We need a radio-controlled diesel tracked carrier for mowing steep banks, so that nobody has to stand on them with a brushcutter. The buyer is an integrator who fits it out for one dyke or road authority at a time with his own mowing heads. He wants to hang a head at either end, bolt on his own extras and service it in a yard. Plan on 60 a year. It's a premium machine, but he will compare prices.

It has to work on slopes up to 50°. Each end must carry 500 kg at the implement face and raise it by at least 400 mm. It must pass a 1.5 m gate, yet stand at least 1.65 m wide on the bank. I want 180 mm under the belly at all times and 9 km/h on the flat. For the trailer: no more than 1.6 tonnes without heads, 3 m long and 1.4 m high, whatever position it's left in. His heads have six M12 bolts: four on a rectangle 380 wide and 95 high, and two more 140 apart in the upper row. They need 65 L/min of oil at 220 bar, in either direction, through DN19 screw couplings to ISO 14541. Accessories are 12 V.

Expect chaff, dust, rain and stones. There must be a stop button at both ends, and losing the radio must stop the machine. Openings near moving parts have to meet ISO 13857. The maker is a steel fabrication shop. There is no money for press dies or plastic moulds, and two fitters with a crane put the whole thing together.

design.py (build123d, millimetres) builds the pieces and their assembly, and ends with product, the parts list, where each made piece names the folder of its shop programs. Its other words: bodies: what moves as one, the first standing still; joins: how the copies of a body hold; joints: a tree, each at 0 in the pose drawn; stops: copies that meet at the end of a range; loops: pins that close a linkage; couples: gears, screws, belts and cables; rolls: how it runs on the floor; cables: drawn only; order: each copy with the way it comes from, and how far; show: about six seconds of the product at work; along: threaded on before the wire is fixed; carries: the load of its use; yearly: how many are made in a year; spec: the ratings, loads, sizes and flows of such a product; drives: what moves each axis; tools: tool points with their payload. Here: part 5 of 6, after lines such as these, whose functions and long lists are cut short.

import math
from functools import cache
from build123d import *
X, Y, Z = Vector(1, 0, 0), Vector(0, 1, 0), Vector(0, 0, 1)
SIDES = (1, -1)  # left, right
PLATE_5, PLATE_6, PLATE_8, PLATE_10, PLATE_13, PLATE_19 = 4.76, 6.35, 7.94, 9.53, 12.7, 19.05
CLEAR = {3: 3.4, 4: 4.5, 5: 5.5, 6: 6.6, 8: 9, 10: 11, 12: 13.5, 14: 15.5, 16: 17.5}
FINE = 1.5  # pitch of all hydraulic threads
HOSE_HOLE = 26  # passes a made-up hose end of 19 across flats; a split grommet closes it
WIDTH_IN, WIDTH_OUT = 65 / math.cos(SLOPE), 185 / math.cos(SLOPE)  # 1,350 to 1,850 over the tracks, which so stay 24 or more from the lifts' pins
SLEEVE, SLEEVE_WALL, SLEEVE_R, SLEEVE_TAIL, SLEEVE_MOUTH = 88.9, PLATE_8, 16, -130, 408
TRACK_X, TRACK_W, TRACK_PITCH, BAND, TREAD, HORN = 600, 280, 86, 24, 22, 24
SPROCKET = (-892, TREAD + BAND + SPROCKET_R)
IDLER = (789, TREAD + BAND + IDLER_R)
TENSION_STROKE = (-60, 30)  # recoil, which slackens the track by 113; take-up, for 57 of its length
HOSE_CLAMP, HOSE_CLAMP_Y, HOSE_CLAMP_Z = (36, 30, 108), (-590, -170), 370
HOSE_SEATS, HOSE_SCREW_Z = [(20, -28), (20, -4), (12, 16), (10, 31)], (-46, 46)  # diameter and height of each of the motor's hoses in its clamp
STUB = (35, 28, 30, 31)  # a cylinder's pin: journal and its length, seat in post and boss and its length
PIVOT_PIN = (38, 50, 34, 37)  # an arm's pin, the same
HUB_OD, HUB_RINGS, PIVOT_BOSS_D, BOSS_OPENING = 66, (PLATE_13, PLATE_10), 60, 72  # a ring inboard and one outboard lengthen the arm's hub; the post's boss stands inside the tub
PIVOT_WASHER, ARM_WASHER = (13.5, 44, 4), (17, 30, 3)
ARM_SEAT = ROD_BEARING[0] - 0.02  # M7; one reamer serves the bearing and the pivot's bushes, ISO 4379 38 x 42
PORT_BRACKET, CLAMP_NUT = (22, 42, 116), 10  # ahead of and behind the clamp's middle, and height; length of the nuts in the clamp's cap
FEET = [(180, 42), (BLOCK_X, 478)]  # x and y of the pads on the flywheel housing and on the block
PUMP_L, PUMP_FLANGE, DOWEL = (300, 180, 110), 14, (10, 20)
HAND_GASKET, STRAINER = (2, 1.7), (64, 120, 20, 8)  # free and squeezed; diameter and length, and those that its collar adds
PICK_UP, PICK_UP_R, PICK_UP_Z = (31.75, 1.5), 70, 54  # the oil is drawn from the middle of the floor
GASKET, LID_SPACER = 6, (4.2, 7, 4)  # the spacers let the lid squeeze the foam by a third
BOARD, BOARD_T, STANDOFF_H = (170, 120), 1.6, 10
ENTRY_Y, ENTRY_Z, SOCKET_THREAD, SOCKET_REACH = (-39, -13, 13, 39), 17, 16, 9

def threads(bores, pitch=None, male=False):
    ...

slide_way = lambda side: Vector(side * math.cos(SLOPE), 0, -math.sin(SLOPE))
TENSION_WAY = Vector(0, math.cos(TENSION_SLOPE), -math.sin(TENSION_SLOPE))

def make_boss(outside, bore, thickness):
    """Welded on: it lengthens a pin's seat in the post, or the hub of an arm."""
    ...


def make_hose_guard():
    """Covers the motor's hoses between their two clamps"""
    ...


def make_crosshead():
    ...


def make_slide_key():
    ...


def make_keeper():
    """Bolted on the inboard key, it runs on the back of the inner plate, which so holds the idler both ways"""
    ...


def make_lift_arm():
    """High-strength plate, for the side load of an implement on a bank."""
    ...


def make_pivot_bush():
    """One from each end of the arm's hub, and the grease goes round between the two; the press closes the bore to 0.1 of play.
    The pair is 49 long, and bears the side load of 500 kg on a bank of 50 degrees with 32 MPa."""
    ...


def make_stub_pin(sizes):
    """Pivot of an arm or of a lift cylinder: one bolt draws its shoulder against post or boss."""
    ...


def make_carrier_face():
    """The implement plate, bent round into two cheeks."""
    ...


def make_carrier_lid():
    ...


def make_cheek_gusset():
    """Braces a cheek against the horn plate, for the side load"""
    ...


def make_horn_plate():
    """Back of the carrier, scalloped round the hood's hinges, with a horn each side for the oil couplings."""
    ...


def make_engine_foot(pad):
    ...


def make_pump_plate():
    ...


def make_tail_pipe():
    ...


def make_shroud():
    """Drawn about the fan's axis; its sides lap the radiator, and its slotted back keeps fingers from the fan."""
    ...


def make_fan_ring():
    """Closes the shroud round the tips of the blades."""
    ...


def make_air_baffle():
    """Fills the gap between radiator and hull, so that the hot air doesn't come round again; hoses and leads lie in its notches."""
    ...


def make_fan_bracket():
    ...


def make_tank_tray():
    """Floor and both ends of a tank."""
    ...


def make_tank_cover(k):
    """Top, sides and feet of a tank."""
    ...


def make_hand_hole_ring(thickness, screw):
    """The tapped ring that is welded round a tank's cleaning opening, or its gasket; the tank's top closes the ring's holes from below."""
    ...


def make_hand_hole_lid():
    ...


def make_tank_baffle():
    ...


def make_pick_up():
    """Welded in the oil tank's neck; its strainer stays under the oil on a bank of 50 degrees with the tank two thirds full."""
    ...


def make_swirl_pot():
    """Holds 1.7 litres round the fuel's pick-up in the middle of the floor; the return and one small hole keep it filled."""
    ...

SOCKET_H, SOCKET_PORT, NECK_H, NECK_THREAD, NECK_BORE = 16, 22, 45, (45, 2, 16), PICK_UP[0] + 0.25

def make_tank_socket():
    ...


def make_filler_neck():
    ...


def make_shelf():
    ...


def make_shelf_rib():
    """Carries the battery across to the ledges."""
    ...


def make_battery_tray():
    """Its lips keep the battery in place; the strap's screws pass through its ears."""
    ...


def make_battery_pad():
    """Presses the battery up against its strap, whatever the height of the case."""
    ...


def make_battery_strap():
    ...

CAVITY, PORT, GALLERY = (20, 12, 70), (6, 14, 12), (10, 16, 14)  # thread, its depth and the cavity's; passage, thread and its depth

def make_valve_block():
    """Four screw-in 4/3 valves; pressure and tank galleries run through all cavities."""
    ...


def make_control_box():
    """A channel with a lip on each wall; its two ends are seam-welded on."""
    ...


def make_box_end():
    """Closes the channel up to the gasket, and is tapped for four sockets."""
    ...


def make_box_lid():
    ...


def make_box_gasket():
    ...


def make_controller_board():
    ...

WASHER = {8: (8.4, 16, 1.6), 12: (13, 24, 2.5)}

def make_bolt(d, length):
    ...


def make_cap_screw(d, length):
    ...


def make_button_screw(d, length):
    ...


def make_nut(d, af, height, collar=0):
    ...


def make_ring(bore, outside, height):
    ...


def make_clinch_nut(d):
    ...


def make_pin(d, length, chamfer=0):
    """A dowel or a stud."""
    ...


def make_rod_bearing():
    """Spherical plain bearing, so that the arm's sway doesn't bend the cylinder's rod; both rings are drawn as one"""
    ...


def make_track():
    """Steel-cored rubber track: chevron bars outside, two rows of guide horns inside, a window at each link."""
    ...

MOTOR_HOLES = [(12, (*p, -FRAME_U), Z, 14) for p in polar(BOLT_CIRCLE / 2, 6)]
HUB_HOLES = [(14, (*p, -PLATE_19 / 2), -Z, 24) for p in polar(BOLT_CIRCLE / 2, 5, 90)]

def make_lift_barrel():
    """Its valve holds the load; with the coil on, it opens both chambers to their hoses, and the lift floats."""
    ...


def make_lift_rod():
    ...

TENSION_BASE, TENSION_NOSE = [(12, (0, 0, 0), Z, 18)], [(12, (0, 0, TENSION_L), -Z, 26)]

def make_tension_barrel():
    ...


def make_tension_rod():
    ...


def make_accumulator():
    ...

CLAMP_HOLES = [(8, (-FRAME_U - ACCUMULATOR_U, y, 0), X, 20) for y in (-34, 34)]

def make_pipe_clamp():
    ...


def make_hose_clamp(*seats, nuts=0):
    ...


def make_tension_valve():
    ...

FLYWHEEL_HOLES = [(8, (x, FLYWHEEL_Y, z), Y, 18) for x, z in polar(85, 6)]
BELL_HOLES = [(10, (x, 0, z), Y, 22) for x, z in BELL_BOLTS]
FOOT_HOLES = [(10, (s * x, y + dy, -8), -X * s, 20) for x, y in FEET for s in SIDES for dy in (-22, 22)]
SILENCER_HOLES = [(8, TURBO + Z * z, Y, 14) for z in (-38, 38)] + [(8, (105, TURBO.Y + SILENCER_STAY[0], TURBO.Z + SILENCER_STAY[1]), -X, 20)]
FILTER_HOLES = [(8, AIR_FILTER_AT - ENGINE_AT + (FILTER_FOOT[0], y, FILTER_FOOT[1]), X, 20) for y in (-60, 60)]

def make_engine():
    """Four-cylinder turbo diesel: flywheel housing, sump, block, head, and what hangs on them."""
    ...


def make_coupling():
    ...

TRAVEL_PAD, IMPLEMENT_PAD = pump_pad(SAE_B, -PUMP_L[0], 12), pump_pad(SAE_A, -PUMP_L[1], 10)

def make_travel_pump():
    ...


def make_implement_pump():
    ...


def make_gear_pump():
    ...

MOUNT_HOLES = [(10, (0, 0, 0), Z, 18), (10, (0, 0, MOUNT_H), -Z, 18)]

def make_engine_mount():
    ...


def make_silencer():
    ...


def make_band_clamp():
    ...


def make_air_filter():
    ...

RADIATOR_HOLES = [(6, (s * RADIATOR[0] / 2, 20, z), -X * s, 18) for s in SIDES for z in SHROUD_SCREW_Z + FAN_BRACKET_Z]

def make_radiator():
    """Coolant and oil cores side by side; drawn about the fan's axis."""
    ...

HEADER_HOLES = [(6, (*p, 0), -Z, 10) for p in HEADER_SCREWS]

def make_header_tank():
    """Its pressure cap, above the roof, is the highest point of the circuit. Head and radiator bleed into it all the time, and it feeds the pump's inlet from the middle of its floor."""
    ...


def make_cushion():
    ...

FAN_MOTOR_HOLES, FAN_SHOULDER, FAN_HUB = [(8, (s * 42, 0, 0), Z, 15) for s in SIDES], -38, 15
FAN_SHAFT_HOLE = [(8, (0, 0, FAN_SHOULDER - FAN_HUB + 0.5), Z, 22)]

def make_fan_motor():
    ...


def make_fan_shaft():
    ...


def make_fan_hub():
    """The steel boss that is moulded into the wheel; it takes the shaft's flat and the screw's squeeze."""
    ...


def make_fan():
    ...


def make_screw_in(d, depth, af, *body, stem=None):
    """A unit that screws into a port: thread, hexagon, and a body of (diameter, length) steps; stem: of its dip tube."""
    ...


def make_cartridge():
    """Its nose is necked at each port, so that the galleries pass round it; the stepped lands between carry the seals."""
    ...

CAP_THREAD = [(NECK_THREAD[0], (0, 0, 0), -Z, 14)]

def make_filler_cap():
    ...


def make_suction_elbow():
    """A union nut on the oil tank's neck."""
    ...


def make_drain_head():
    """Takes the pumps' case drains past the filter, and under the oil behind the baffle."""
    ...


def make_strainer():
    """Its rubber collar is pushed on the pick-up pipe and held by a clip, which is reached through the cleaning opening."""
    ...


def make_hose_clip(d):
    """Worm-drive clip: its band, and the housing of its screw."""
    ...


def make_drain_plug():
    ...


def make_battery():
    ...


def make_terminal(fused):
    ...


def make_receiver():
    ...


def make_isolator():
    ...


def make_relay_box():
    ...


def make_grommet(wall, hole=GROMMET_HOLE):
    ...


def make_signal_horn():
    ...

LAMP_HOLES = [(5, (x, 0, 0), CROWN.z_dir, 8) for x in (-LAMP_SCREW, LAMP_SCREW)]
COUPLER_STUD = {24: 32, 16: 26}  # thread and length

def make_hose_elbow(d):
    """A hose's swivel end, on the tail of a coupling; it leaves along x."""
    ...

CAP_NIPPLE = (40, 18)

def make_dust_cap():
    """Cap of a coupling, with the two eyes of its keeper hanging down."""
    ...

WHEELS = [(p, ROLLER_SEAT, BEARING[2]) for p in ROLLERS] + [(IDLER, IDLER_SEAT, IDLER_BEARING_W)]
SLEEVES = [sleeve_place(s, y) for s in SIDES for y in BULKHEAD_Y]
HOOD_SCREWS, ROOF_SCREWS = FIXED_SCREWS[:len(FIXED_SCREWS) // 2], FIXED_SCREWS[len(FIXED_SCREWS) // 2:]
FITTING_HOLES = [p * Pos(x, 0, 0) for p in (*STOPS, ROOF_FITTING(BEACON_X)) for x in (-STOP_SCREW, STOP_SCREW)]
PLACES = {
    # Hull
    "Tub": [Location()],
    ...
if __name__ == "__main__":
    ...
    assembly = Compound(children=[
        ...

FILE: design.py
        *[place * make_crosshead() for place in PLACES["Crosshead"]],  # Crosshead
        *[place * make_slide_key() for place in PLACES["Slide key"]],  # Slide key
        *[place * make_ring(*WASHER[12]) for place in PLACES["Idler washer"]],  # Idler washer
        *[place * make_bolt(12, 45) for place in PLACES["Idler bolt"]],  # Idler bolt
        *[place * make_ring(*WASHER[8]) for place in PLACES["Key washer"]],  # Key washer
        *[place * make_bolt(8, 25) for place in PLACES["Key bolt"]],  # Key bolt
        *[place * make_keeper() for place in PLACES["Keeper"]],  # Keeper
        *[place * make_bolt(8, 30) for place in PLACES["Keeper bolt"]],  # Keeper bolt
        *[place * make_tension_barrel() for place in PLACES["Tension barrel"]],  # Tension barrel
        *[place * make_tension_rod() for place in PLACES["Tension rod"]],  # Tension rod
        *[place * make_bolt(12, 35) for place in PLACES["Anchor bolt"]],  # Anchor bolt
        *[place * make_bolt(12, 40) for place in PLACES["Crosshead bolt"]],  # Crosshead bolt
        *[place * make_accumulator() for place in PLACES["Accumulator"]],  # Accumulator
        *[place * make_pipe_clamp() for place in PLACES["Pipe clamp"]],  # Pipe clamp
        *[place * make_bolt(8, 25) for place in PLACES["Clamp bolt"]],  # Clamp bolt
        *[place * make_tension_valve() for place in PLACES["Tension valve"]],  # Tension valve
        *[place * make_cap_screw(6, 40) for place in PLACES["Tension valve screw"]],  # Tension valve screw
        *[place * make_clinch_nut(6) for place in PLACES["Deck nut"]],  # Deck nut
        *[place * make_hose_clamp(*HOSE_SEATS) for place in PLACES["Hose clamp"]],  # Hose clamp
        *[place * make_hose_guard() for place in PLACES["Hose guard"]],  # Hose guard
        *[place * make_bolt(6, 45) for place in PLACES["Hose guard bolt"]],  # Hose guard bolt
        *[place * make_track() for place in PLACES["Track"]],  # Track
        *[place * make_lift_arm() for place in PLACES["Lift arm"]],  # Lift arm
        *[place * make_boss(HUB_OD, ARM_SEAT, HUB_RINGS[0]) for place in PLACES["Inner hub ring"]],  # Inner hub ring
        *[place * make_boss(HUB_OD, ARM_SEAT, HUB_RINGS[1]) for place in PLACES["Outer hub ring"]],  # Outer hub ring
        *[place * make_pivot_bush() for place in PLACES["Pivot bush"]],  # Pivot bush
        *[place * make_rod_bearing() for place in PLACES["Rod bearing"]],  # Rod bearing
        *[place * make_stub_pin(STUB) for place in PLACES["Stub pin"]],  # Stub pin
        *[place * make_stub_pin(PIVOT_PIN) for place in PLACES["Pivot pin"]],  # Pivot pin
        *[place * make_ring(*WASHER[12]) for place in PLACES["Stub washer"]],  # Stub washer
        *[place * make_ring(*PIVOT_WASHER) for place in PLACES["Pivot washer"]],  # Pivot washer
        *[place * make_bolt(12, 30) for place in PLACES["Stub bolt"]],  # Stub bolt
        *[place * make_carrier_face() for place in PLACES["Carrier face"]],  # Carrier face
        *[place * make_nut(12, 19, 10) for place in PLACES["Implement nut"]],  # Implement nut
        *[place * make_carrier_lid() for place in PLACES["Carrier lid"]],  # Carrier lid
        *[place * make_horn_plate() for place in PLACES["Horn plate"]],  # Horn plate
        *[place * make_cheek_gusset() for place in PLACES["Cheek gusset"]],  # Cheek gusset
        *[place * make_ring(*ARM_WASHER) for place in PLACES["Arm washer"]],  # Arm washer
        *[place * make_bolt(16, 50) for place in PLACES["Arm bolt"]],  # Arm bolt
        *[place * make_nut(16, 24, 14.8, 4.8) for place in PLACES["Arm nut"]],  # Arm nut
        *[place * make_lift_barrel() for place in PLACES["Lift barrel"]],  # Lift barrel
        *[place * make_lift_rod() for place in PLACES["Lift rod"]],  # Lift rod
        *[place * make_screw_in(24, COUPLER_STUD[24], 41, (38, 14), (46, 26), (40, 8)) for place in PLACES["Oil coupling"]],  # Oil coupling
        *[place * make_screw_in(16, COUPLER_STUD[16], 27, (26, 14), (34, 26), (28, 8)) for place in PLACES["Drain coupling"]],  # Drain coupling
        *[place * make_screw_in(24, COUPLER_STUD[24], 41, CAP_NIPPLE) for place in PLACES["Coupling nipple"]],  # Coupling nipple
        *[place * make_dust_cap() for place in PLACES["Dust cap"]],  # Dust cap
        *[place * make_nut(24, 36, 12) for place in PLACES["Coupling nut"]],  # Coupling nut
        *[place * make_nut(16, 24, 8) for place in PLACES["Drain coupling nut"]],  # Drain coupling nut
        *[place * make_hose_elbow(24) for place in PLACES["Hose elbow"]],  # Hose elbow
        *[place * make_hose_elbow(16) for place in PLACES["Drain elbow"]],  # Drain elbow
        *[place * make_engine() for place in PLACES["Engine"]],  # Engine
        *[place * make_engine_foot(FEET[0][0]) for place in PLACES["Flywheel foot"]],  # Flywheel foot
        *[place * make_engine_foot(FEET[1][0]) for place in PLACES["Engine foot"]],  # Engine foot
        *[place * make_bolt(10, 30) for place in PLACES["Foot bolt"]],  # Foot bolt
        *[place * make_engine_mount() for place in PLACES["Engine mount"]],  # Engine mount
        *[place * make_bolt(10, 25) for place in PLACES["Mount bolt"]],  # Mount bolt
        *[place * make_coupling() for place in PLACES["Flywheel coupling"]],  # Flywheel coupling
        *[place * make_cap_screw(8, 25) for place in PLACES["Coupling screw"]],  # Coupling screw
        *[place * make_pump_plate() for place in PLACES["Pump plate"]],  # Pump plate
        *[place * make_pin(*DOWEL, 1) for place in PLACES["Dowel"]],  # Dowel
        *[place * make_bolt(10, 30) for place in PLACES["Bell bolt"]],  # Bell bolt
        *[place * make_travel_pump() for place in PLACES["Travel pump"]],  # Travel pump
        *[place * make_implement_pump() for place in PLACES["Implement pump"]],  # Implement pump
        *[place * make_gear_pump() for place in PLACES["Gear pump"]],  # Gear pump
        *[place * make_ring(*WASHER[12]) for place in PLACES["Pump washer"]],  # Pump washer
        *[place * make_bolt(12, 30) for place in PLACES["Pump bolt"]],  # Pump bolt
        *[place * make_cap_screw(10, 25) for place in PLACES["Gear pump screw"]],  # Gear pump screw
        *[place * make_silencer() for place in PLACES["Silencer"]],  # Silencer
        *[place * make_bolt(8, 20) for place in PLACES["Silencer bolt"]],  # Silencer bolt
        *[place * make_tail_pipe() for place in PLACES["Tail pipe"]],  # Tail pipe
        *[place * make_band_clamp() for place in PLACES["Band clamp"]],  # Band clamp
        *[place * make_air_filter() for place in PLACES["Air filter"]],  # Air filter
        *[place * make_bolt(8, 20) for place in PLACES["Filter bolt"]],  # Filter bolt
        *[place * make_radiator() for place in PLACES["Radiator"]],  # Radiator
        *[place * make_cushion() for place in PLACES["Radiator cushion"]],  # Radiator cushion
        *[place * make_header_tank() for place in PLACES["Header tank"]],  # Header tank
        *[place * make_button_screw(6, 10) for place in PLACES["Header screw"]],  # Header screw
        *[place * make_shroud() for place in PLACES["Shroud"]],  # Shroud
        *[place * make_fan_ring() for place in PLACES["Fan ring"]],  # Fan ring
        *[place * make_air_baffle() for place in PLACES["Air baffle"]],  # Air baffle
        *[place * make_fan_bracket() for place in PLACES["Fan bracket"]],  # Fan bracket
        *[place * make_bolt(6, 16) for place in PLACES["Shroud screw"]],  # Shroud screw
        *[place * make_fan_motor() for place in PLACES["Fan motor"]],  # Fan motor
        *[place * make_fan_shaft() for place in PLACES["Fan shaft"]],  # Fan shaft
        *[place * make_bolt(8, 16) for place in PLACES["Fan motor bolt"]],  # Fan motor bolt
        *[place * make_fan() for place in PLACES["Fan"]],  # Fan
        *[place * make_fan_hub() for place in PLACES["Fan hub"]],  # Fan hub
        *[place * make_ring(8.4, 24, 2) for place in PLACES["Fan washer"]],  # Fan washer
        *[place * make_bolt(8, 20) for place in PLACES["Fan screw"]],  # Fan screw
        *[place * make_tank_tray() for place in PLACES["Tank tray"]],  # Tank tray
        *[place * make_tank_cover(0) for place in PLACES["Tank cover"]],  # Tank cover
        *[place * make_tank_cover(1) for place in PLACES["Fuel tank cover"]],  # Fuel tank cover
        *[place * make_tank_baffle() for place in PLACES["Tank baffle"]],  # Tank baffle
        *[place * make_pick_up() for place in PLACES["Pick-up pipe"]],  # Pick-up pipe
        *[place * make_strainer() for place in PLACES["Strainer"]],  # Strainer
        *[place * make_hose_clip(PICK_UP[0] + STRAINER[3]) for place in PLACES["Strainer clip"]],  # Strainer clip
        *[place * make_swirl_pot() for place in PLACES["Swirl pot"]],  # Swirl pot
        *[place * make_tank_socket() for place in PLACES["Tank socket"]],  # Tank socket
        *[place * make_filler_neck() for place in PLACES["Filler neck"]],  # Filler neck
        *[place * make_hand_hole_ring(PLATE_10, 6) for place in PLACES["Hand hole ring"]],  # Hand hole ring
        *[place * make_hand_hole_ring(HAND_GASKET[0], CLEAR[6]) for place in PLACES["Hand hole gasket"]],  # Hand hole gasket
        *[place * make_hand_hole_lid() for place in PLACES["Hand hole lid"]],  # Hand hole lid
        *[place * make_bolt(6, 12) for place in PLACES["Hand hole screw"]],  # Hand hole screw
        *[place * make_drain_plug() for place in PLACES["Drain plug"]],  # Drain plug
        *[place * make_filler_cap() for place in PLACES["Filler cap"]],  # Filler cap
        *[place * make_screw_in(22, 14, 27, (28, 14)) for place in PLACES["Tank vent"]],  # Tank vent
        *[place * make_screw_in(22, 14, 30, (60, 36), (76, 84), stem=(18, 160)) for place in PLACES["Oil filter"]],  # Oil filter
        *[place * make_screw_in(22, 14, 30, (60, 36), (70, 76), stem=(8, 192)) for place in PLACES["Fuel filter"]],  # Fuel filter
        *[place * make_suction_elbow() for place in PLACES["Suction elbow"]],  # Suction elbow
        *[place * make_drain_head() for place in PLACES["Drain head"]],  # Drain head
        *[place * make_screw_in(22, 14, 27, (12, 20), stem=(8, 150)) for place in PLACES["Return fitting"]],  # Return fitting
        *[place * make_screw_in(22, 14, 27, (24, 18), (14, 12), stem=(12, 185)) for place in PLACES["Level sender"]],  # Level sender
        *[place * make_cap_screw(8, 10) for place in PLACES["Tank screw"]],  # Tank screw
        *[place * make_shelf() for place in PLACES["Shelf"]],  # Shelf
        *[place * make_shelf_rib() for place in PLACES["Shelf rib"]],  # Shelf rib
        *[place * make_bolt(8, 16) for place in PLACES["Shelf screw"]],  # Shelf screw
        *[place * make_battery_tray() for place in PLACES["Battery tray"]],  # Battery tray
        *[place * make_battery_pad() for place in PLACES["Battery pad"]],  # Battery pad
        *[place * make_battery() for place in PLACES["Battery"]],  # Battery
        *[place * make_terminal(True) for place in PLACES["Fused terminal"]],  # Fused terminal
        *[place * make_terminal(False) for place in PLACES["Earth terminal"]],  # Earth terminal
        *[place * make_battery_strap() for place in PLACES["Battery strap"]],  # Battery strap
        *[place * make_cap_screw(6, 12) for place in PLACES["Strap screw"]],  # Strap screw
        *[place * make_clinch_nut(6) for place in PLACES["Strap nut"]],  # Strap nut
        *[place * make_valve_block() for place in PLACES["Valve block"]],  # Valve block
        *[place * make_bolt(8, 16) for place in PLACES["Valve block screw"]],  # Valve block screw
        *[place * make_cartridge() for place in PLACES["Cartridge valve"]],  # Cartridge valve
        *[place * make_screw_in(GALLERY[1], 12, 22) for place in PLACES["Gallery plug"]],  # Gallery plug
        *[place * make_receiver() for place in PLACES["Receiver"]],  # Receiver
        *[place * make_isolator() for place in PLACES["Isolator"]],  # Isolator
        *[place * make_relay_box() for place in PLACES["Relay box"]],  # Relay box
        *[place * make_cap_screw(5, 10) for place in PLACES["Unit screw"]],  # Unit screw
        *[place * make_clinch_nut(5) for place in PLACES["Unit nut"]],  # Unit nut
        *[place * make_control_box() for place in PLACES["Control box"]],  # Control box
        *[place * make_box_end() for place in PLACES["Box end"]],  # Box end
        *[place * make_pin(5, 12) for place in PLACES["Box stud"]],  # Box stud
        *[place * make_nut(5, 8, 4.7, 1.5) for place in PLACES["Box nut"]],  # Box nut
        *[place * make_ring(3, 4.2, STANDOFF_H) for place in PLACES["Standoff"]],  # Standoff
        *[place * make_controller_board() for place in PLACES["Controller board"]],  # Controller board
        *[place * make_cap_screw(3, 6) for place in PLACES["Board screw"]],  # Board screw
        *[place * make_screw_in(SOCKET_THREAD, SOCKET_REACH, 18, (17, 20)) for place in PLACES["Box socket"]],  # Box socket
        *[place * make_screw_in(SOCKET_THREAD, SOCKET_REACH, 20, (19, 20)) for place in PLACES["Supply socket"]],  # Supply socket
        *[place * make_grommet(PLATE_5, HOSE_HOLE) for place in PLACES["Hose grommet"]],  # Hose grommet
        *[place * make_grommet(PLATE_5) for place in PLACES["Lead grommet"]],  # Lead grommet
        *[place * make_box_gasket() for place in PLACES["Box gasket"]],  # Box gasket
        *[place * make_box_lid() for place in PLACES["Box lid"]],  # Box lid
        *[place * make_signal_horn() for place in PLACES["Signal horn"]],  # Signal horn
        *[place * make_nut(10, 16, 5) for place in PLACES["Horn nut"]],  # Horn nut
        *[place * make_ring(*LID_SPACER) for place in PLACES["Lid spacer"]],  # Lid spacer
        *[place * make_button_screw(4, 10) for place in PLACES["Lid screw"]],  # Lid screw
        *[place * make_clinch_nut(4) for place in PLACES["Lid nut"]],  # Lid nut
    ])


# ---------------------------------------------------------------- The product

S355, S235, DC01, C45, WEAR = "structural steel S355", "mild steel S235", "steel DC01", "steel C45", "wear steel 450 HB"
PIN_STEEL, BRONZE, IRON = "alloy steel 42CrMo4", "phosphor bronze", "ductile iron"
BLUE, SCREEN, ORANGE, BLACK, GRAPHITE, ZINC = "#0a48ae paint", "#12469a paint", "#ff8410 paint", "#141416 paint", "#26262c paint", "zinc steel"
TRACK_MOTOR = "hydraulic radial piston track motor 315 cm3, rotating case, with spring-applied brake 1500 Nm"
WIDTH_RAM = "hydraulic cylinder 50/30 x 270 with lock valve"
CLAMP_THREADS = threads([(6, (HOSE_CLAMP[0] - CLAMP_NUT, 0, z), X, CLAMP_NUT) for z in HOSE_SCREW_Z])
LIFT_RAM = "hydraulic cylinder 40/25 x 125 with spherical eye and load-holding valve with 12 V 8 W float coil"
TENSION_RAM = "hydraulic cylinder 40/25 x 90, 250 bar"
FAN_DRIVE = "hydraulic gear motor 6 cm3 with 12 V reversing valve"
FAN_WHEEL = "axial fan wheel 360 mm, 7 blades, reversible, with steel hub"
BALL_BEARING, IDLER_BEARING = "ball bearing 6206-2RS C3 30x62x16", "double-row ball bearing 3206-2RS C3 30x62x23.8"
HINGE_NAME, LATCH_NAME, PLUNGER_NAME = "torque hinge 60 x 64, 10 Nm, with stop", "spring slam latch 100 x 42 with lift-and-pull grip", "spring index plunger M12 x 1.5"
STOP, LIGHT = "emergency stop switch in its box, 2 break contacts, 12 V 6 A", "LED light bar 12 V 18 W"


def made(folder, material, finish, **more):
    return {"folder": folder, "material": material, "finish": finish, **more}


def unit(name, grams, finish, material="steel", **more):
    return {"bought": name, "grams": grams, "finish": finish, "material": material, **more}


def stud(d, length, pitch=FINE):
    return threads([(d, (0, 0, 0), -Z, length)], pitch, male=True)


PIECES = {
    "Tub": made("tub", S355, BLUE),
    "Belly guard": made("belly_guard", WEAR, BLUE),
    "Guard screw": {"bought": "ISO7380 M8x20"},
    "Nut strip": made("nut_strip", S355, BLUE),
    "Port bracket": made("port_bracket", S355, BLUE),
    "Slot trim": unit("rubber edge trim for 5 mm plate, 450 long", 20, "black rubber", "rubber EPDM"),
    "Bulkhead": made("bulkhead", S355, BLUE),
    "Sleeve": made("sleeve", S355, BLUE),
    "Sleeve collar": made("sleeve_collar", S355, BLUE),
    "Base lug": made("base_lug", S355, BLUE),
    "Post": made("post", S355, BLUE),
    "Pin boss": made("pin_boss", S355, BLUE),
    "Pivot boss": made("pivot_boss", S355, BLUE),
    "Sill": made("sill", S355, BLUE),
    "Sill screw": {"bought": "ISO4017 M8x12"},
    "Sill nut": unit("weld nut DIN 929 M8", 6, BLUE, threads=threads([(8, (0, 0, 0), Z, 6.5)])),
    "Engine bracket": made("engine_bracket", S355, BLUE),
    "Shelf ledge": made("shelf_ledge", S355, BLUE),
    "Ledge nut": unit("weld nut DIN 929 M8", 6, BLUE, threads=threads([(8, (0, 0, 0), Z, 6.5)])),
    "Radiator bearer": made("radiator_bearer", S355, BLUE),
    "Hoop leg": made("hoop_leg", S355, BLUE),
    "Hoop slant": made("hoop_slant", S355, BLUE),
    "Hoop stop slant": made("hoop_stop_slant", S355, BLUE),
    "Hoop corner": made("hoop_corner", S355, BLUE),
    "Front hoop top": made("front_hoop_top", S355, BLUE),
    "Rear hoop top": made("rear_hoop_top", S355, BLUE),
    "Ferrule": made("ferrule", S355, BLUE),
    "Rope eye": made("rope_eye", S355, BLUE),
    "Roof rail": made("roof_rail", S355, BLUE),
    "Catch plate": made("catch_plate", S355, BLUE),
    "Rear catch plate": made("rear_catch_plate", S355, BLUE),
    "Radiator bracket": made("radiator_bracket", S355, BLUE),
    "Hoop washer": {"bought": "ISO7089 M12"},
    "Hoop bolt": {"bought": "ISO4017 M12x70"},
    "Stop box": unit(STOP, 180, "yellow plastic", "PC"),
    "Stop button": unit(STOP, 40, "red plastic", "PC"),
    "Beacon": unit("LED beacon 12 V 10 W, amber, low dome", 300, "#f59a14 plastic", "PC"),
    "Hoop grommet": unit("rubber grommet 16 x 10 for 3 mm plate", 2, "black rubber", "rubber EPDM"),
    "Fitting screw": {"bought": "ISO4762 M5x20"},
    "Rivet nut": unit("blind rivet nut M5, flush", 2, ZINC, threads=threads([(5, (0, 0, -4), -Z, 8)])),
    "Skirt": made("skirt", S355, ORANGE),
    "Skirt screw": {"bought": "ISO7380 M8x16"},
    "Port trim": unit("rubber edge trim for 3 mm plate, 500 long", 20, "black rubber", "rubber EPDM"),
    "Three-hose clamp": unit("split clamp for three hoses, 24, 24 and 14 mm, with two M6 nuts in its cap", 100, "black plastic", "PA6", threads=CLAMP_THREADS),
    "Two-hose clamp": unit("split clamp for two hoses of 20 mm, with two M6 nuts in its cap", 110, "black plastic", "PA6", threads=CLAMP_THREADS),
    "Port clamp bolt": {"bought": "ISO4017 M6x40"},
    "Hood nose": made("hood_nose", S355, ORANGE),
    "Front hood crown": made("front_hood_crown", S355, ORANGE),
    "Rear hood crown": made("rear_hood_crown", S355, ORANGE),
    "Hood side A": made("hood_side_a", S355, ORANGE),
    "Hood side B": made("hood_side_b", S355, ORANGE),
    "Hood tongue": made("hood_tongue", S355, ORANGE),
    "Hood hinge bar": made("hood_hinge_bar", S355, ORANGE),
    "Front centre screen": made("front_centre_screen", DC01, SCREEN),
    "Front side screen A": made("front_side_screen_a", DC01, SCREEN),
    "Front side screen B": made("front_side_screen_b", DC01, SCREEN),
    "Rear centre screen": made("rear_centre_screen", DC01, SCREEN),
    "Rear side screen A": made("rear_side_screen_a", DC01, SCREEN),
    "Rear side screen B": made("rear_side_screen_b", DC01, SCREEN),
    "Hood rivet": {"bought": "RIVET 4x3.11", "finish": ORANGE},
    "Plunger body": unit(PLUNGER_NAME, 30, ZINC, threads=stud(12, PLATE_13)),
    "Plunger pin": unit(PLUNGER_NAME, 20, "black plastic"),
    "Light bar": unit(LIGHT, 450, BLACK, "aluminium", threads=threads(LAMP_HOLES)),
    "Light lens": unit(LIGHT, 25, "white plastic", "PC"),
    "Lamp screw": {"bought": "ISO7380 M5x8"},
    "Door": made("door", S355, ORANGE),
    "Door hinge bar": made("door_hinge_bar", S355, ORANGE),
    "Door rib": made("door_rib", S355, ORANGE),
    "Door screen": made("door_screen", DC01, SCREEN),
    "Door rivet": {"bought": "RIVET 4x3.11", "finish": ORANGE},
    "Latch body": unit(LATCH_NAME, 110, "black plastic", "PA6-GF30"),
    "Latch bolt": unit(LATCH_NAME, 40, "dark grey plastic", "PA6-GF30"),
    "Latch rivet": {"bought": "RIVET 4x4.9", "finish": ORANGE},
    "Roof": made("roof", S355, ORANGE),
    "Aerial": unit("stub aerial 433 MHz", 60, "black plastic", "PA6", threads=stud(10, 10, 0.75)),
    "Aerial nut": {"bought": "ISO4035 M10x0.75"},
    "Fixed leaf": unit(HINGE_NAME, 70, BLACK, "zinc"),
    "Swinging leaf": unit(HINGE_NAME, 60, BLACK, "zinc"),
    "Fixed leaf screw": {"bought": "ISO7380 M5x20"},
    "Swinging leaf screw": {"bought": "ISO7380 M5x14"},
    "Beam": made("beam", S355, BLACK),
    "Beam flange": made("beam_flange", S355, BLACK),
    "Flange washer": unit("wedge lock washer M12, 19.5 across", 3, ZINC),
    "Flange bolt": {"bought": "ISO4762 M12x35"},
    "Flange nut": unit("weld nut DIN 929 M12", 18, BLACK, threads=threads([(12, (0, 0, 0), Z, 10)])),
    "Slide bush": made("slide_bush", "PA6", "black plastic"),
    "Bush screw": {"bought": "ISO4762 M10x16"},
    "Wear puck": made("wear_puck", "PA6", "black plastic"),
    "Puck shim": made("puck_shim", DC01, ZINC),
    "Width barrel": unit(WIDTH_RAM, 3400, BLACK),
    "Width rod": unit(WIDTH_RAM, 2400, "chrome"),
    "Rod lug": made("rod_lug", S355, BLACK),
    "Clevis pin": made("clevis_pin", PIN_STEEL, ZINC),
    "Base pin": made("base_pin", PIN_STEEL, ZINC),
    "Circlip": unit("circlip DIN 471 25x1.2", 2, "blackened steel", "spring steel", flexible=True),
    "Grease nipple": unit("drive-in grease nipple DIN 3405, 6 mm", 1, ZINC),
    "Inner plate": made("inner_plate", S355, BLACK),
    "Motor doubler": made("motor_doubler", S355, BLACK),
    "Upper motor rib": made("upper_motor_rib", S355, BLACK),
    "Lower motor rib": made("lower_motor_rib", S355, BLACK),
    "Slot rib": made("slot_rib", S355, BLACK),
    "Lashing eye": made("lashing_eye", S355, BLACK),
    "Left deck": made("left_deck", S355, BLACK),
    "Right deck": made("right_deck", S355, BLACK),
    "Weld nut": unit("weld nut DIN 929 M10", 12, BLACK, threads=threads([(10, (0, 0, 0), Z, 8)])),
    "Tension anchor": made("tension_anchor", S355, BLACK),
    "Left side plate": made("left_side_plate", S355, GRAPHITE),
    "Right side plate": made("right_side_plate", S355, GRAPHITE),
    "Side plate bolt": {"bought": "ISO4017 M10x20"},
    "Motor body": unit(TRACK_MOTOR, 14000, BLACK, threads=threads(MOTOR_HOLES)),
    "Motor case": unit(TRACK_MOTOR, 13000, "#3a3230 paint", threads=threads(HUB_HOLES)),
    "Motor bolt": {"bought": "ISO4017 M12x30"},
    "Sprocket": made("sprocket", WEAR, BLACK),
    "Sprocket screw": {"bought": "ISO4762 M14x40"},
    "Roller": made("roller", IRON, BLACK),
    "Roller axle": made("roller_axle", C45, "blackened steel"),
    "Idler": made("idler", C45, BLACK),
    "Idler axle": made("idler_axle", C45, "blackened steel"),
    "Inner ring": unit(BALL_BEARING, 60, "steel"),
    "Outer ring": unit(BALL_BEARING, 140, "steel"),
    "Idler inner ring": unit(IDLER_BEARING, 90, "steel"),
    "Idler outer ring": unit(IDLER_BEARING, 200, "steel"),
    "Shaft seal": unit("shaft seal DIN 3760 AS 40x62x7", 18, "black rubber", "rubber NBR"),
    "Dirt cap": made("dirt_cap", C45, ZINC),
    "Axle washer": unit("heavy washer DIN 7349 13", 27, ZINC),
    "Axle bolt": {"bought": "ISO4017 M12x30"},
    "Axle boss": made("axle_boss", C45, "blackened steel"),
    "Boss bolt": {"bought": "ISO4017 M12x45"},
    "Fork arm": made("fork_arm", S355, BLACK),
    "Crosshead": made("crosshead", S355, BLACK),
    "Slide key": made("slide_key", BRONZE, "bronze"),
    "Idler washer": {"bought": "ISO7089 M12"},
    "Idler bolt": {"bought": "ISO4017 M12x45"},
    "Key washer": {"bought": "ISO7089 M8"},
    "Key bolt": {"bought": "ISO4017 M8x25"},
    "Keeper": made("keeper", S355, ZINC),
    "Keeper bolt": {"bought": "ISO4017 M8x30"},
    "Tension barrel": unit(TENSION_RAM, 1200, BLACK, threads=threads(TENSION_BASE)),
    "Tension rod": unit(TENSION_RAM, 700, "chrome", threads=threads(TENSION_NOSE)),
    "Anchor bolt": {"bought": "ISO4017 M12x35"},
    "Crosshead bolt": {"bought": "ISO4017 M12x40"},
    "Accumulator": unit("piston accumulator 0.4 L 350 bar, precharged to 190 bar", 2800, ZINC),
    "Pipe clamp": unit("split pipe clamp 50 mm with M8 inserts", 150, "black plastic", "PA6", threads=threads(CLAMP_HOLES)),
    "Clamp bolt": {"bought": "ISO4017 M8x25"},
    "Tension valve": unit("track tension valve: reducing 64 bar, check, relief 250 bar and dump", 1300, ZINC),
    "Tension valve screw": {"bought": "ISO4762 M6x40"},
    "Deck nut": {"bought": "CLINCH M6"},
    "Hose clamp": unit("split clamp for four hoses, 20, 20, 12 and 10 mm", 100, "black plastic", "PA6"),
    "Hose guard": made("hose_guard", S355, BLACK),
    "Hose guard bolt": {"bought": "ISO4017 M6x45"},
    "Track": unit("rubber track 280 x 86 x 49, steel cords and links", 55000, "#17171a rubber", "rubber"),
    "Lift arm": made("lift_arm", WEAR, BLUE),
    "Inner hub ring": made("inner_hub_ring", S355, BLUE),
    "Outer hub ring": made("outer_hub_ring", S355, BLUE),
    "Pivot bush": made("pivot_bush", BRONZE, "bronze"),
    "Rod bearing": unit("spherical plain bearing GE25ES-2RS 25x42x20", 120, "steel"),
    "Stub pin": made("stub_pin", PIN_STEEL, ZINC),
    "Pivot pin": made("pivot_pin", PIN_STEEL, ZINC),
    "Stub washer": {"bought": "ISO7089 M12"},
    "Pivot washer": unit("washer DIN 440 13.5", 43, ZINC),
    "Stub bolt": {"bought": "ISO4017 M12x30"},
    "Carrier face": made("carrier_face", S355, BLUE),
    "Implement nut": unit("weld nut DIN 929 M12", 18, BLUE, threads=threads([(12, (0, 0, 0), Z, 10)])),
    "Carrier lid": made("carrier_lid", S355, BLUE),
    "Horn plate": made("horn_plate", S355, BLUE),
    "Cheek gusset": made("cheek_gusset", S355, BLUE),
    "Arm washer": {"bought": "ISO7089 M16"},
    "Arm bolt": {"bought": "ISO4017 M16x50"},
    "Arm nut": {"bought": "ISO7040 M16"},
    "Lift barrel": unit(LIFT_RAM, 2300, BLUE),
    "Lift rod": unit(LIFT_RAM, 1600, "chrome"),
    "Oil coupling": unit("screw coupling ISO 14541 DN19, bulkhead", 520, ZINC, threads=stud(24, COUPLER_STUD[24])),
    "Drain coupling": unit("screw coupling ISO 14541 DN10, bulkhead", 230, ZINC, threads=stud(16, COUPLER_STUD[16])),

    "Coupling nipple": unit("screw coupling nipple ISO 14541 DN19, bulkhead", 330, ZINC, threads=stud(24, COUPLER_STUD[24])),
    "Dust cap": unit("dust cap DN19 with keeper", 90, "#e0101e plastic", "TPE"),
    "Coupling nut": {"bought": "ISO4035 M24x1.5"},
    "Drain coupling nut": {"bought": "ISO4035 M16x1.5"},
    "Hose elbow": unit("90 degree hose end with swivel nut M24 x 1.5", 200, ZINC, threads=threads([(24, (0, 0, -10), Z, 10)], FINE)),
    "Drain elbow": unit("90 degree hose end with swivel nut M16 x 1.5", 80, ZINC, threads=threads([(16, (0, 0, -10), Z, 10)], FINE)),
    "Engine": unit("diesel engine, 4 cylinders, 2.6 L, 43 kW at 2700 rpm, with 12 V starter and 60 A alternator", 235000, "#4a5560 paint", "cast iron", threads=threads(FLYWHEEL_HOLES + BELL_HOLES + FOOT_HOLES + SILENCER_HOLES + FILTER_HOLES)),
    "Flywheel foot": made("flywheel_foot", S355, BLACK),
    "Engine foot": made("engine_foot", S355, BLACK),
    "Foot bolt": {"bought": "ISO4017 M10x30"},
    "Engine mount": unit("captive rubber mount 68 x 45, M10", 380, "black rubber", threads=threads(MOUNT_HOLES)),
    "Mount bolt": {"bought": "ISO4017 M10x25"},
    "Flywheel coupling": unit("flywheel flange coupling, SAE 13-tooth hub", 2500, "steel"),
    "Coupling screw": {"bought": "ISO4762 M8x25"},
    "Pump plate": made("pump_plate", S355, BLACK),
    "Dowel": {"bought": "ISO2338 10x20"},
    "Bell bolt": {"bought": "ISO4017 M10x30"},
    "Travel pump": unit("tandem axial piston pump 2 x 28 cm3, closed loop, 12 V proportional, with charge pump and brake valve", 36000, BLACK, "cast iron", threads=threads(TRAVEL_PAD)),
    "Implement pump": unit("axial piston pump 28 cm3, closed loop, 250 bar, 12 V proportional both ways, with charge pump and four-way selector", 18000, BLACK, "cast iron", threads=threads(IMPLEMENT_PAD)),
    "Gear pump": unit("double gear pump 2 + 8 cm3 with relief valves and 12 V unloading valve with 70 bar standby pressure", 4500, "aluminium", "aluminium"),
    "Pump washer": {"bought": "ISO7089 M12"},
    "Pump bolt": {"bought": "ISO4017 M12x30"},
    "Gear pump screw": {"bought": "ISO4762 M10x25"},
    "Silencer": unit("exhaust silencer 120 x 295 with heat shield", 4500, "stainless steel", "stainless steel"),
    "Silencer bolt": {"bought": "ISO4017 M8x20"},
    "Tail pipe": made("tail_pipe", "stainless steel 304", BLACK),
    "Band clamp": unit("exhaust sleeve clamp 44.5 x 50", 160, "stainless steel", "stainless steel"),
    "Air filter": unit("dry air filter with pre-cleaner and bracket", 2200, "black plastic", "PP"),
    "Filter bolt": {"bought": "ISO4017 M8x20"},
    "Radiator": unit("combined radiator and oil cooler 410 x 490 x 80", 14000, "aluminium", "aluminium", threads=threads(RADIATOR_HOLES)),
    "Radiator cushion": unit("rubber radiator cushion 44 x 15", 30, "black rubber", "rubber EPDM"),
    "Header tank": unit("coolant header tank 1.5 L with 1 bar pressure cap", 550, "white plastic", "PA6", threads=threads(HEADER_HOLES)),
    "Header screw": {"bought": "ISO7380 M6x10"},
    "Shroud": made("shroud", DC01, BLACK),
    "Fan ring": made("fan_ring", DC01, BLACK),
    "Air baffle": made("air_baffle", "foam", "dark grey foam"),
    "Fan bracket": made("fan_bracket", DC01, BLACK),
    "Shroud screw": {"bought": "ISO4017 M6x16"},
    "Fan motor": unit(FAN_DRIVE, 2900, "aluminium", "aluminium", threads=threads(FAN_MOTOR_HOLES)),
    "Fan shaft": unit(FAN_DRIVE, 350, "steel", threads=threads(FAN_SHAFT_HOLE)),
    "Fan motor bolt": {"bought": "ISO4017 M8x16"},
    "Fan": unit(FAN_WHEEL, 650, "white plastic", "PA6-GF30"),
    "Fan hub": unit(FAN_WHEEL, 300, ZINC),
    "Fan washer": unit("wedge lock washer M8, 24 across", 6, ZINC),
    "Fan screw": {"bought": "ISO4017 M8x20"},
    "Tank tray": made("tank_tray", S235, BLACK),
    "Tank cover": made("tank_cover", S235, BLACK),
    "Fuel tank cover": made("fuel_tank_cover", S235, BLACK),
    "Tank baffle": made("tank_baffle", S235, "steel"),
    "Pick-up pipe": made("pick_up_pipe", S235, "steel"),
    "Strainer": unit("suction strainer 125 micron, 90 L/min, with push-on rubber collar for 32 mm pipe", 200, "stainless steel", "stainless steel"),
    "Strainer clip": unit("worm-drive hose clip DIN 3017, 32-50 x 12", 25, "stainless steel", "stainless steel"),
    "Swirl pot": made("swirl_pot", S235, "steel"),
    "Tank socket": made("tank_socket", S235, BLACK),
    "Filler neck": made("filler_neck", S235, BLACK, threads=threads([(NECK_THREAD[0], (0, 0, NECK_H), -Z, NECK_THREAD[2])], NECK_THREAD[1], True)),
    "Hand hole ring": made("hand_hole_ring", S235, BLACK),
    "Hand hole gasket": made("hand_hole_gasket", "rubber NBR", "black rubber"),
    "Hand hole lid": made("hand_hole_lid", S235, ZINC),
    "Hand hole screw": {"bought": "ISO4017 M6x12"},  # a spanner reaches the one under the gear pump
    "Drain plug": unit("screw plug DIN 908 M22 x 1.5 with seal", 50, ZINC, threads=stud(SOCKET_PORT, 14)),
    "Filler cap": unit("filler cap M45 x 2 with roll-over vent valve", 80, "black plastic", "PA6", threads=threads(CAP_THREAD, NECK_THREAD[1])),
    "Tank vent": unit("tank breather with filter and float valve, M22 x 1.5", 60, "black plastic", "PA6", threads=stud(22, 14)),
    "Oil filter": unit("return line oil filter, 10 micron", 1100, "white paint", threads=stud(22, 14)),
    "Fuel filter": unit("fuel filter with water trap and pick-up", 800, "white paint", threads=stud(22, 14)),
    "Suction elbow": unit("suction elbow DN32 with union nut M45 x 2", 500, ZINC, threads=threads(CAP_THREAD, NECK_THREAD[1])),
    "Drain head": unit("tank return tee DN19 and DN16 with dip pipe and union nut M45 x 2", 650, ZINC, threads=threads(CAP_THREAD, NECK_THREAD[1])),
    "Return fitting": unit("fuel return fitting with dip pipe, M22 x 1.5", 110, ZINC, threads=stud(22, 14)),
    "Level sender": unit("level and temperature sender 12 V, M22 x 1.5", 140, "brass", "brass", threads=stud(22, 14)),
    "Tank screw": {"bought": "ISO4762 M8x10"},
    "Shelf": made("shelf", DC01, BLUE),
    "Shelf rib": made("shelf_rib", S235, BLUE),
    "Shelf screw": {"bought": "ISO4017 M8x16"},
    "Battery tray": made("battery_tray", DC01, ZINC),
    "Battery pad": made("battery_pad", "foam", "dark grey foam"),
    "Battery": unit("lead-acid AGM battery 12 V 70 Ah, case L3", 19500, "dark grey plastic", "PP"),
    "Fused terminal": unit("battery terminal clamp with 250 A fuse and cover", 160, "red plastic", "brass"),
    "Earth terminal": unit("battery terminal clamp", 70, "brass", "brass"),
    "Battery strap": made("battery_strap", DC01, ZINC),
    "Strap screw": {"bought": "ISO4762 M6x12"},
    "Strap nut": {"bought": "CLINCH M6"},
    "Valve block": made("valve_block", "aluminium 6061-T6", "aluminium"),
    "Valve block screw": {"bought": "ISO4017 M8x16"},
    "Cartridge valve": unit("4/3 cartridge valve, A and B open to tank at rest, with two coils 12 V 18 W, M20 x 1.5", 600, BLACK, threads=stud(CAVITY[0], CAVITY[1] - 1)),
    "Gallery plug": unit("screw plug DIN 910 M16 x 1.5", 40, ZINC, threads=stud(GALLERY[1], 12)),
    "Receiver": unit("radio receiver 433 MHz, CAN, two-channel stop, 12 V 3 W", 500, "yellow plastic", "PC"),
    "Isolator": unit("battery isolator switch 12 V 250 A", 250, "red plastic", "PA6"),
    "Relay box": unit("sealed relay box: start and glow relays 12 V 70 A, each with a 50 A fuse", 160, "black plastic", "PA6"),
    "Unit screw": {"bought": "ISO4762 M5x10"},
    "Unit nut": {"bought": "CLINCH M5"},
    "Control box": made("control_box", DC01, "light grey paint"),
    "Box end": made("box_end", S235, "light grey paint"),
    "Box stud": {"bought": "STUD M5x12"},
    "Box nut": {"bought": "ISO7040 M5"},
    "Standoff": {"bought": "STANDOFF M3x10"},
    "Controller board": made("controller_board", "FR4", "green plastic"),
    "Board screw": {"bought": "ISO4762 M3x6"},
    "Box socket": unit("keyed panel socket M16 x 1.5, IP67, with its plug and a pigtail", 35, "black plastic", "PA6", threads=stud(SOCKET_THREAD, SOCKET_REACH)),
    "Supply socket": unit("power panel socket M16 x 1.5, L-coded, IP67, two 16 A pins a pole, with its plug and a pigtail", 45, "black plastic", "PA6", threads=stud(SOCKET_THREAD, SOCKET_REACH)),
    "Hose grommet": unit("split rubber grommet 26 x 10 for 5 mm plate", 6, "black rubber", "rubber EPDM"),
    "Lead grommet": unit("rubber grommet 16 x 10 for 5 mm plate", 2, "black rubber", "rubber EPDM"),
    "Box gasket": made("box_gasket", "foam", "dark grey foam"),
    "Box lid": made("box_lid", DC01, "light grey paint"),
    "Signal horn": unit("piezo horn 12 V 2 W, 110 dB", 70, "black plastic", "PA6", threads=stud(10, 10, 0.75)),
    "Horn nut": {"bought": "ISO4035 M10x0.75"},
    "Lid spacer": unit("spacer sleeve 4.2 x 7 x 4", 1, ZINC),
    "Lid screw": {"bought": "ISO7380 M4x10"},
    "Lid nut": {"bought": "CLINCH M4"},
}

WHERE = {f"{name}-{k}": place for name, places in PLACES.items() for k, place in enumerate(places, 1)}
SIDE_NAMES, END_NAMES = ("left", "right"), ("front", "rear")


def every(*names):
    return [f"{name}-{k + 1}" for name in names for k in range(len(PLACES[name]))]


def share(k, count, *names):
    """The k-th of so many equal shares of each piece's copies."""
    return [copy for name in names for n in [len(PLACES[name]) // count] for copy in every(name)[k * n:(k + 1) * n]]


def half(k, *names):
    """The copies of one side or one end."""
    return share(k, 2, *names)


def one(k, name):
    return every(name)[k]


def axis_of(copy, way=Z):
    """An axis of the piece, as that copy stands."""
    return (WHERE[copy] * Pos(way)).position - WHERE[copy].position


def joined(kind, copies, hosts):
    """Joins that deal the copies out evenly among their hosts."""
    return [[copy, hosts[k * len(hosts) // len(copies)], kind] for k, copy in enumerate(copies)]


SLANTS = [*every("Hoop slant")[:2], "Hoop stop slant-1", "Hoop slant-3"]
HOOP_TOPS, CROWNS = every("Front hoop top", "Rear hoop top"), every("Front hood crown", "Rear hood crown")
DECKS, SIDE_PLATES = every("Left deck", "Right deck"), every("Left side plate", "Right side plate")
WHEEL_COPIES = [copy for k in (0, 1) for copy in half(k, "Roller", "Idler")]
AXLE_COPIES = [copy for k in (0, 1) for copy in half(k, "Roller axle", "Idler axle")]
WIDTH_PINS, LIFT_PINS = (half(k, "Clevis pin") for k in (0, 1))
HUB_ENDS = [copy for pair in zip(every("Inner hub ring"), every("Outer hub ring")) for copy in pair]
WIDTH_CLIPS, LIFT_CLIPS, BASE_CLIPS = every("Circlip")[:4], every("Circlip")[4:8], every("Circlip")[8:]
NIPPLE_OF = dict(zip(every("Clevis pin", "Stub pin", "Pivot pin", "Sleeve"), every("Grease nipple")))
TANK_COVERS = every("Tank cover", "Fuel tank cover")
DRAIN_SOCKETS = every("Tank socket")[-2:]
TANK_FITTINGS = [[copy for copy in every("Tank socket", "Filler neck", "Hand hole ring") if WHERE[copy].position.Y * s < 0 and copy not in DRAIN_SOCKETS] for s in SIDES]
SCREENS = [every(*[f"{end} {name}" for name in ("centre screen", "side screen A", "side screen B")]) for end in ("Front", "Rear")]
HOOP_NUTS, RAIL_NUTS, CHIN_NUTS = every("Rivet nut")[:len(FITTING_HOLES)], every("Rivet nut")[len(FITTING_HOLES):-len(HOOD_SCREWS)], every("Rivet nut")[-len(HOOD_SCREWS):]
FITTING_TUBES = [HOOP_TOPS[0], SLANTS[2], HOOP_TOPS[0]]
TUB_GROMMETS, DECK_GROMMETS = every("Hose grommet")[:-2] + every("Lead grommet"), every("Hose grommet")[-2:]
LEAVES = ("Fixed leaf", "Swinging leaf")
on_wheel = lambda k, *names: share(k, len(WHEEL_COPIES), *names)
rings = lambda race: [copy for k in (0, 1) for copy in half(k, f"{race.title()} ring", f"Idler {race} ring")]
rings_on = lambda w, race: rings(race)[2 * w:2 * w + 2]
nipples = lambda copies: [NIPPLE_OF[copy] for copy in copies]
greased = lambda copies: copies + nipples(copies)

JOINS = [
    *joined("weld", every("Bulkhead", "Sleeve", "Base lug", "Post", "Sill", "Engine bracket", "Shelf ledge", "Radiator bearer", "Nut strip"), ["Tub-1"]),
    *joined("weld", every("Port bracket"), half(0, "Nut strip")[-2:] + half(1, "Nut strip")[-2:]),
    *joined("weld", every("Ledge nut"), every("Shelf ledge")[::-1]), *joined("weld", every("Sill nut"), every("Sill")), *joined("weld", every("Pin boss", "Pivot boss"), every("Post") * 2),
    *joined("weld", every("Sleeve"), every("Bulkhead") * 2), *joined("weld", every("Sleeve collar"), every("Sleeve")), *[[nipple, host, "press"] for host, nipple in NIPPLE_OF.items()],
    *joined("weld", every("Rope eye"), every("Hoop leg")),
    *joined("weld", every("Ferrule"), [*every("Hoop leg"), HOOP_TOPS[1]]), *joined("weld", every("Hoop leg"), SLANTS), *joined("weld", SLANTS, every("Hoop corner")),
    *joined("weld", every("Hoop corner"), HOOP_TOPS), ["Catch plate-1", HOOP_TOPS[0], "weld"], ["Rear catch plate-1", "Radiator bracket-1", "weld"],
    *joined("weld", [SLANTS[k] for k in (0, 3, 1, 2)], every("Roof rail")),
    *[join for name in ("Hood side A", "Hood side B") for hosts in (every("Hood nose"), CROWNS) for join in joined("weld", every(name), hosts)],
    *joined("crimp", HOOP_NUTS, FITTING_TUBES), *joined("crimp", RAIL_NUTS, every("Roof rail")), *joined("crimp", CHIN_NUTS, ["Tub-1"]),
    *joined("weld", every("Hood tongue"), CROWNS), *joined("weld", every("Hood hinge bar"), every("Hood nose")),
    *joined("weld", every("Door hinge bar"), every("Door")), *joined("weld", every("Door rib"), every("Door")), *joined("weld", every("Door rib"), every("Door hinge bar")),
    *joined("weld", every("Beam flange"), every("Beam")), *joined("snap", every("Wear puck"), every("Beam")),
    *[join for lot in (DECKS, *map(every, ("Flange nut", "Rod lug", "Motor doubler", "Upper motor rib", "Lower motor rib", "Slot rib", "Lashing eye", "Tension anchor"))) for join in joined("weld", lot, every("Inner plate"))],
    *joined("weld", every("Upper motor rib"), DECKS), *joined("weld", every("Lower motor rib"), every("Motor doubler")), *joined("press", every("Deck nut"), DECKS),
    *joined("weld", every("Weld nut"), DECKS), *joined("weld", every("Tension anchor"), DECKS), *joined("weld", every("Fork arm"), every("Crosshead")),
    *joined("press", rings("outer"), WHEEL_COPIES), *joined("press", every("Shaft seal"), WHEEL_COPIES), *joined("press", every("Dirt cap"), AXLE_COPIES),
    *joined("weld", every("Inner hub ring", "Outer hub ring"), every("Lift arm") * 2), *joined("press", every("Pivot bush"), HUB_ENDS), *joined("press", every("Pivot bush"), every("Lift arm")), *joined("press", every("Rod bearing"), every("Lift arm")), *joined("press", every("Dust cap"), every("Coupling nipple")),
    *joined("weld", every("Carrier lid"), every("Carrier face")), *joined("weld", every("Carrier lid"), every("Horn plate")), *joined("weld", every("Horn plate"), every("Carrier face")),
    *joined("weld", every("Implement nut"), every("Carrier face")), *joined("weld", every("Cheek gusset"), every("Carrier face")), *joined("weld", every("Cheek gusset"), every("Horn plate")),
    *joined("weld", every("Tank tray"), TANK_COVERS), *[join for fittings, cover in zip(TANK_FITTINGS, TANK_COVERS) for join in joined("weld", fittings, [cover])],
    *joined("weld", every("Tank baffle") + DRAIN_SOCKETS, every("Tank tray") * 2), ["Pick-up pipe-1", "Filler neck-2", "weld"], ["Strainer-1", "Pick-up pipe-1", "press"], ["Strainer clip-1", "Strainer-1", "clamp"], ["Swirl pot-1", "Tank tray-2", "weld"], ["Shelf rib-1", "Shelf-1", "weld"],
    *joined("press", every("Radiator cushion"), every("Radiator bearer", "Radiator bracket")),
    ["Band clamp-1", "Tail pipe-1", "clamp"], ["Band clamp-1", "Silencer-1", "clamp"], ["Fan ring-1", "Shroud-1", "weld"], *joined("glue", every("Air baffle"), ["Tub-1"]), *joined("glue", every("Battery pad"), ["Battery tray-1"]),
    *joined("glue", every("Light lens"), every("Light bar")),  # bonded in as sold
    *joined("clamp", every("Pipe clamp"), every("Accumulator")), *joined("clamp", every("Fused terminal", "Earth terminal"), ["Battery-1"]),
    *joined("press", every("Dowel"), ["Pump plate-1"]), *joined("press", every("Strap nut", "Unit nut"), ["Shelf-1"]), *joined("snap", every("Port trim"), every("Skirt")),
    *joined("press", every("Standoff", "Box stud", "Lid nut"), ["Control box-1"]), *joined("weld", every("Box end"), ["Control box-1"]),
    *joined("snap", TUB_GROMMETS + every("Slot trim"), ["Tub-1"]), *joined("snap", DECK_GROMMETS, DECKS), *joined("snap", every("Hoop grommet"), FITTING_TUBES),
]

# ---------------------------------------------------------------- What moves

BODIES, JOINTS, STOP_PAIRS, LOOPS, COUPLES, DRIVES, TOOLS = {"left crawler": []}, [], [], [], [], [], []


def joint(name, kind, on, moves, copies, point, axis, travel=None, stops=None, **more):
    """A joint and the body that it moves; stops: the two copies that meet at both ends of its travel."""
    BODIES[moves] = copies
    JOINTS.append({"name": name, "type": kind, "on": on, "moves": moves, "at": Vector(point), "axis": axis, **({"range": list(travel)} if travel else {}), **more})
    STOP_PAIRS.extend({"joint": name, "at": end, "between": stops} for end in travel or () if stops)


def drive(name, by, rated, peak, speed, brake=True):
    DRIVES.append({"joint": name, "by": by, "rated": rated, "peak": peak, "speed": speed, "brake": brake})


for k, (s, side) in enumerate(zip(SIDES, SIDE_NAMES)):
    unit_name, fork = f"{side} crawler", f"{side} fork"
    wheels = range(k * len(WHEELS), (k + 1) * len(WHEELS))
    frame = half(k, "Beam", "Beam flange", "Flange washer", "Flange bolt", "Flange nut", "Wear puck", "Puck shim", "Width rod", "Rod lug", "Inner plate", "Motor doubler", "Upper motor rib", "Lower motor rib", "Slot rib", "Lashing eye", "Weld nut", "Deck nut", "Tension anchor", "Side plate bolt", "Motor body", "Motor bolt", "Roller axle", "Axle washer",
                 "Axle bolt", "Axle boss", "Boss bolt", "Tension barrel", "Anchor bolt", "Accumulator", "Pipe clamp", "Clamp bolt", "Tension valve", "Tension valve screw", "Hose clamp", "Hose guard", "Hose guard bolt")
    frame += half(k, "Track")
    frame += [DECKS[k], DECK_GROMMETS[k], SIDE_PLATES[k], *greased(WIDTH_PINS[2 * k:2 * k + 2]), *WIDTH_CLIPS[2 * k:2 * k + 2], *half(k, "Inner ring"), *[copy for w in wheels[:-1] for copy in on_wheel(w, "Dirt cap")]]
    width_ram, tension_ram = share(2 * k, 4, "Width barrel", "Width rod"), half(k, "Tension barrel", "Tension rod")
    mouth, BODIES[unit_name] = (SLEEVES[2 * k] * Pos(0, 0, SLEEVE_MOUTH)).position, frame
    if k == 0:  # both units stand on the ground and the hull rises on them; the left one is taken as fixed
        joint("left width", "slide", unit_name, "hull", [], mouth, -slide_way(s), (-WIDTH_IN, WIDTH_OUT), width_ram)
    else:
        joint("right width", "slide", "hull", unit_name, frame, mouth, slide_way(s), (-WIDTH_IN, WIDTH_OUT), width_ram)
    joint(f"{side} track", "hinge", unit_name, f"{side} sprocket", half(k, "Motor case", "Sprocket", "Sprocket screw"), (s * TRACK_X, *SPROCKET), X)
    joint(f"{side} tension", "slide", unit_name, fork, half(k, "Fork arm", "Crosshead", "Slide key", "Idler axle", "Idler washer", "Idler bolt", "Key washer", "Key bolt", "Keeper", "Keeper bolt", "Tension rod", "Crosshead bolt", "Idler inner ring")
          + on_wheel(wheels[-1], "Dirt cap"), (s * TRACK_X, *IDLER), TENSION_WAY, TENSION_STROKE, tension_ram, holds_by="load")  # the trapped oil holds it against the track
    for n, w in enumerate(wheels, 1):
        name = f"{side} idler" if w == wheels[-1] else f"{side} roller {n}"
        joint(name, "hinge", fork if w == wheels[-1] else unit_name, f"{name} wheel", [WHEEL_COPIES[w], *rings_on(w, "outer"), *on_wheel(w, "Shaft seal")], WHERE[WHEEL_COPIES[w]].position, X)
        COUPLES.append({"follows": name, "drive": f"{side} track", "between": [WHEEL_COPIES[w], one(k, "Sprocket")], "belt": one(k, "Track")})
    drive(f"{side} track", half(k, "Motor body", "Motor case"), 1050, 1500, 1290)  # 315 cm3 at 250 and 350 bar; 10 km/h
    drive(f"{side} width", width_ram, 35000, 40000, 20)  # both cylinders at 140 and 160 bar on the rod side
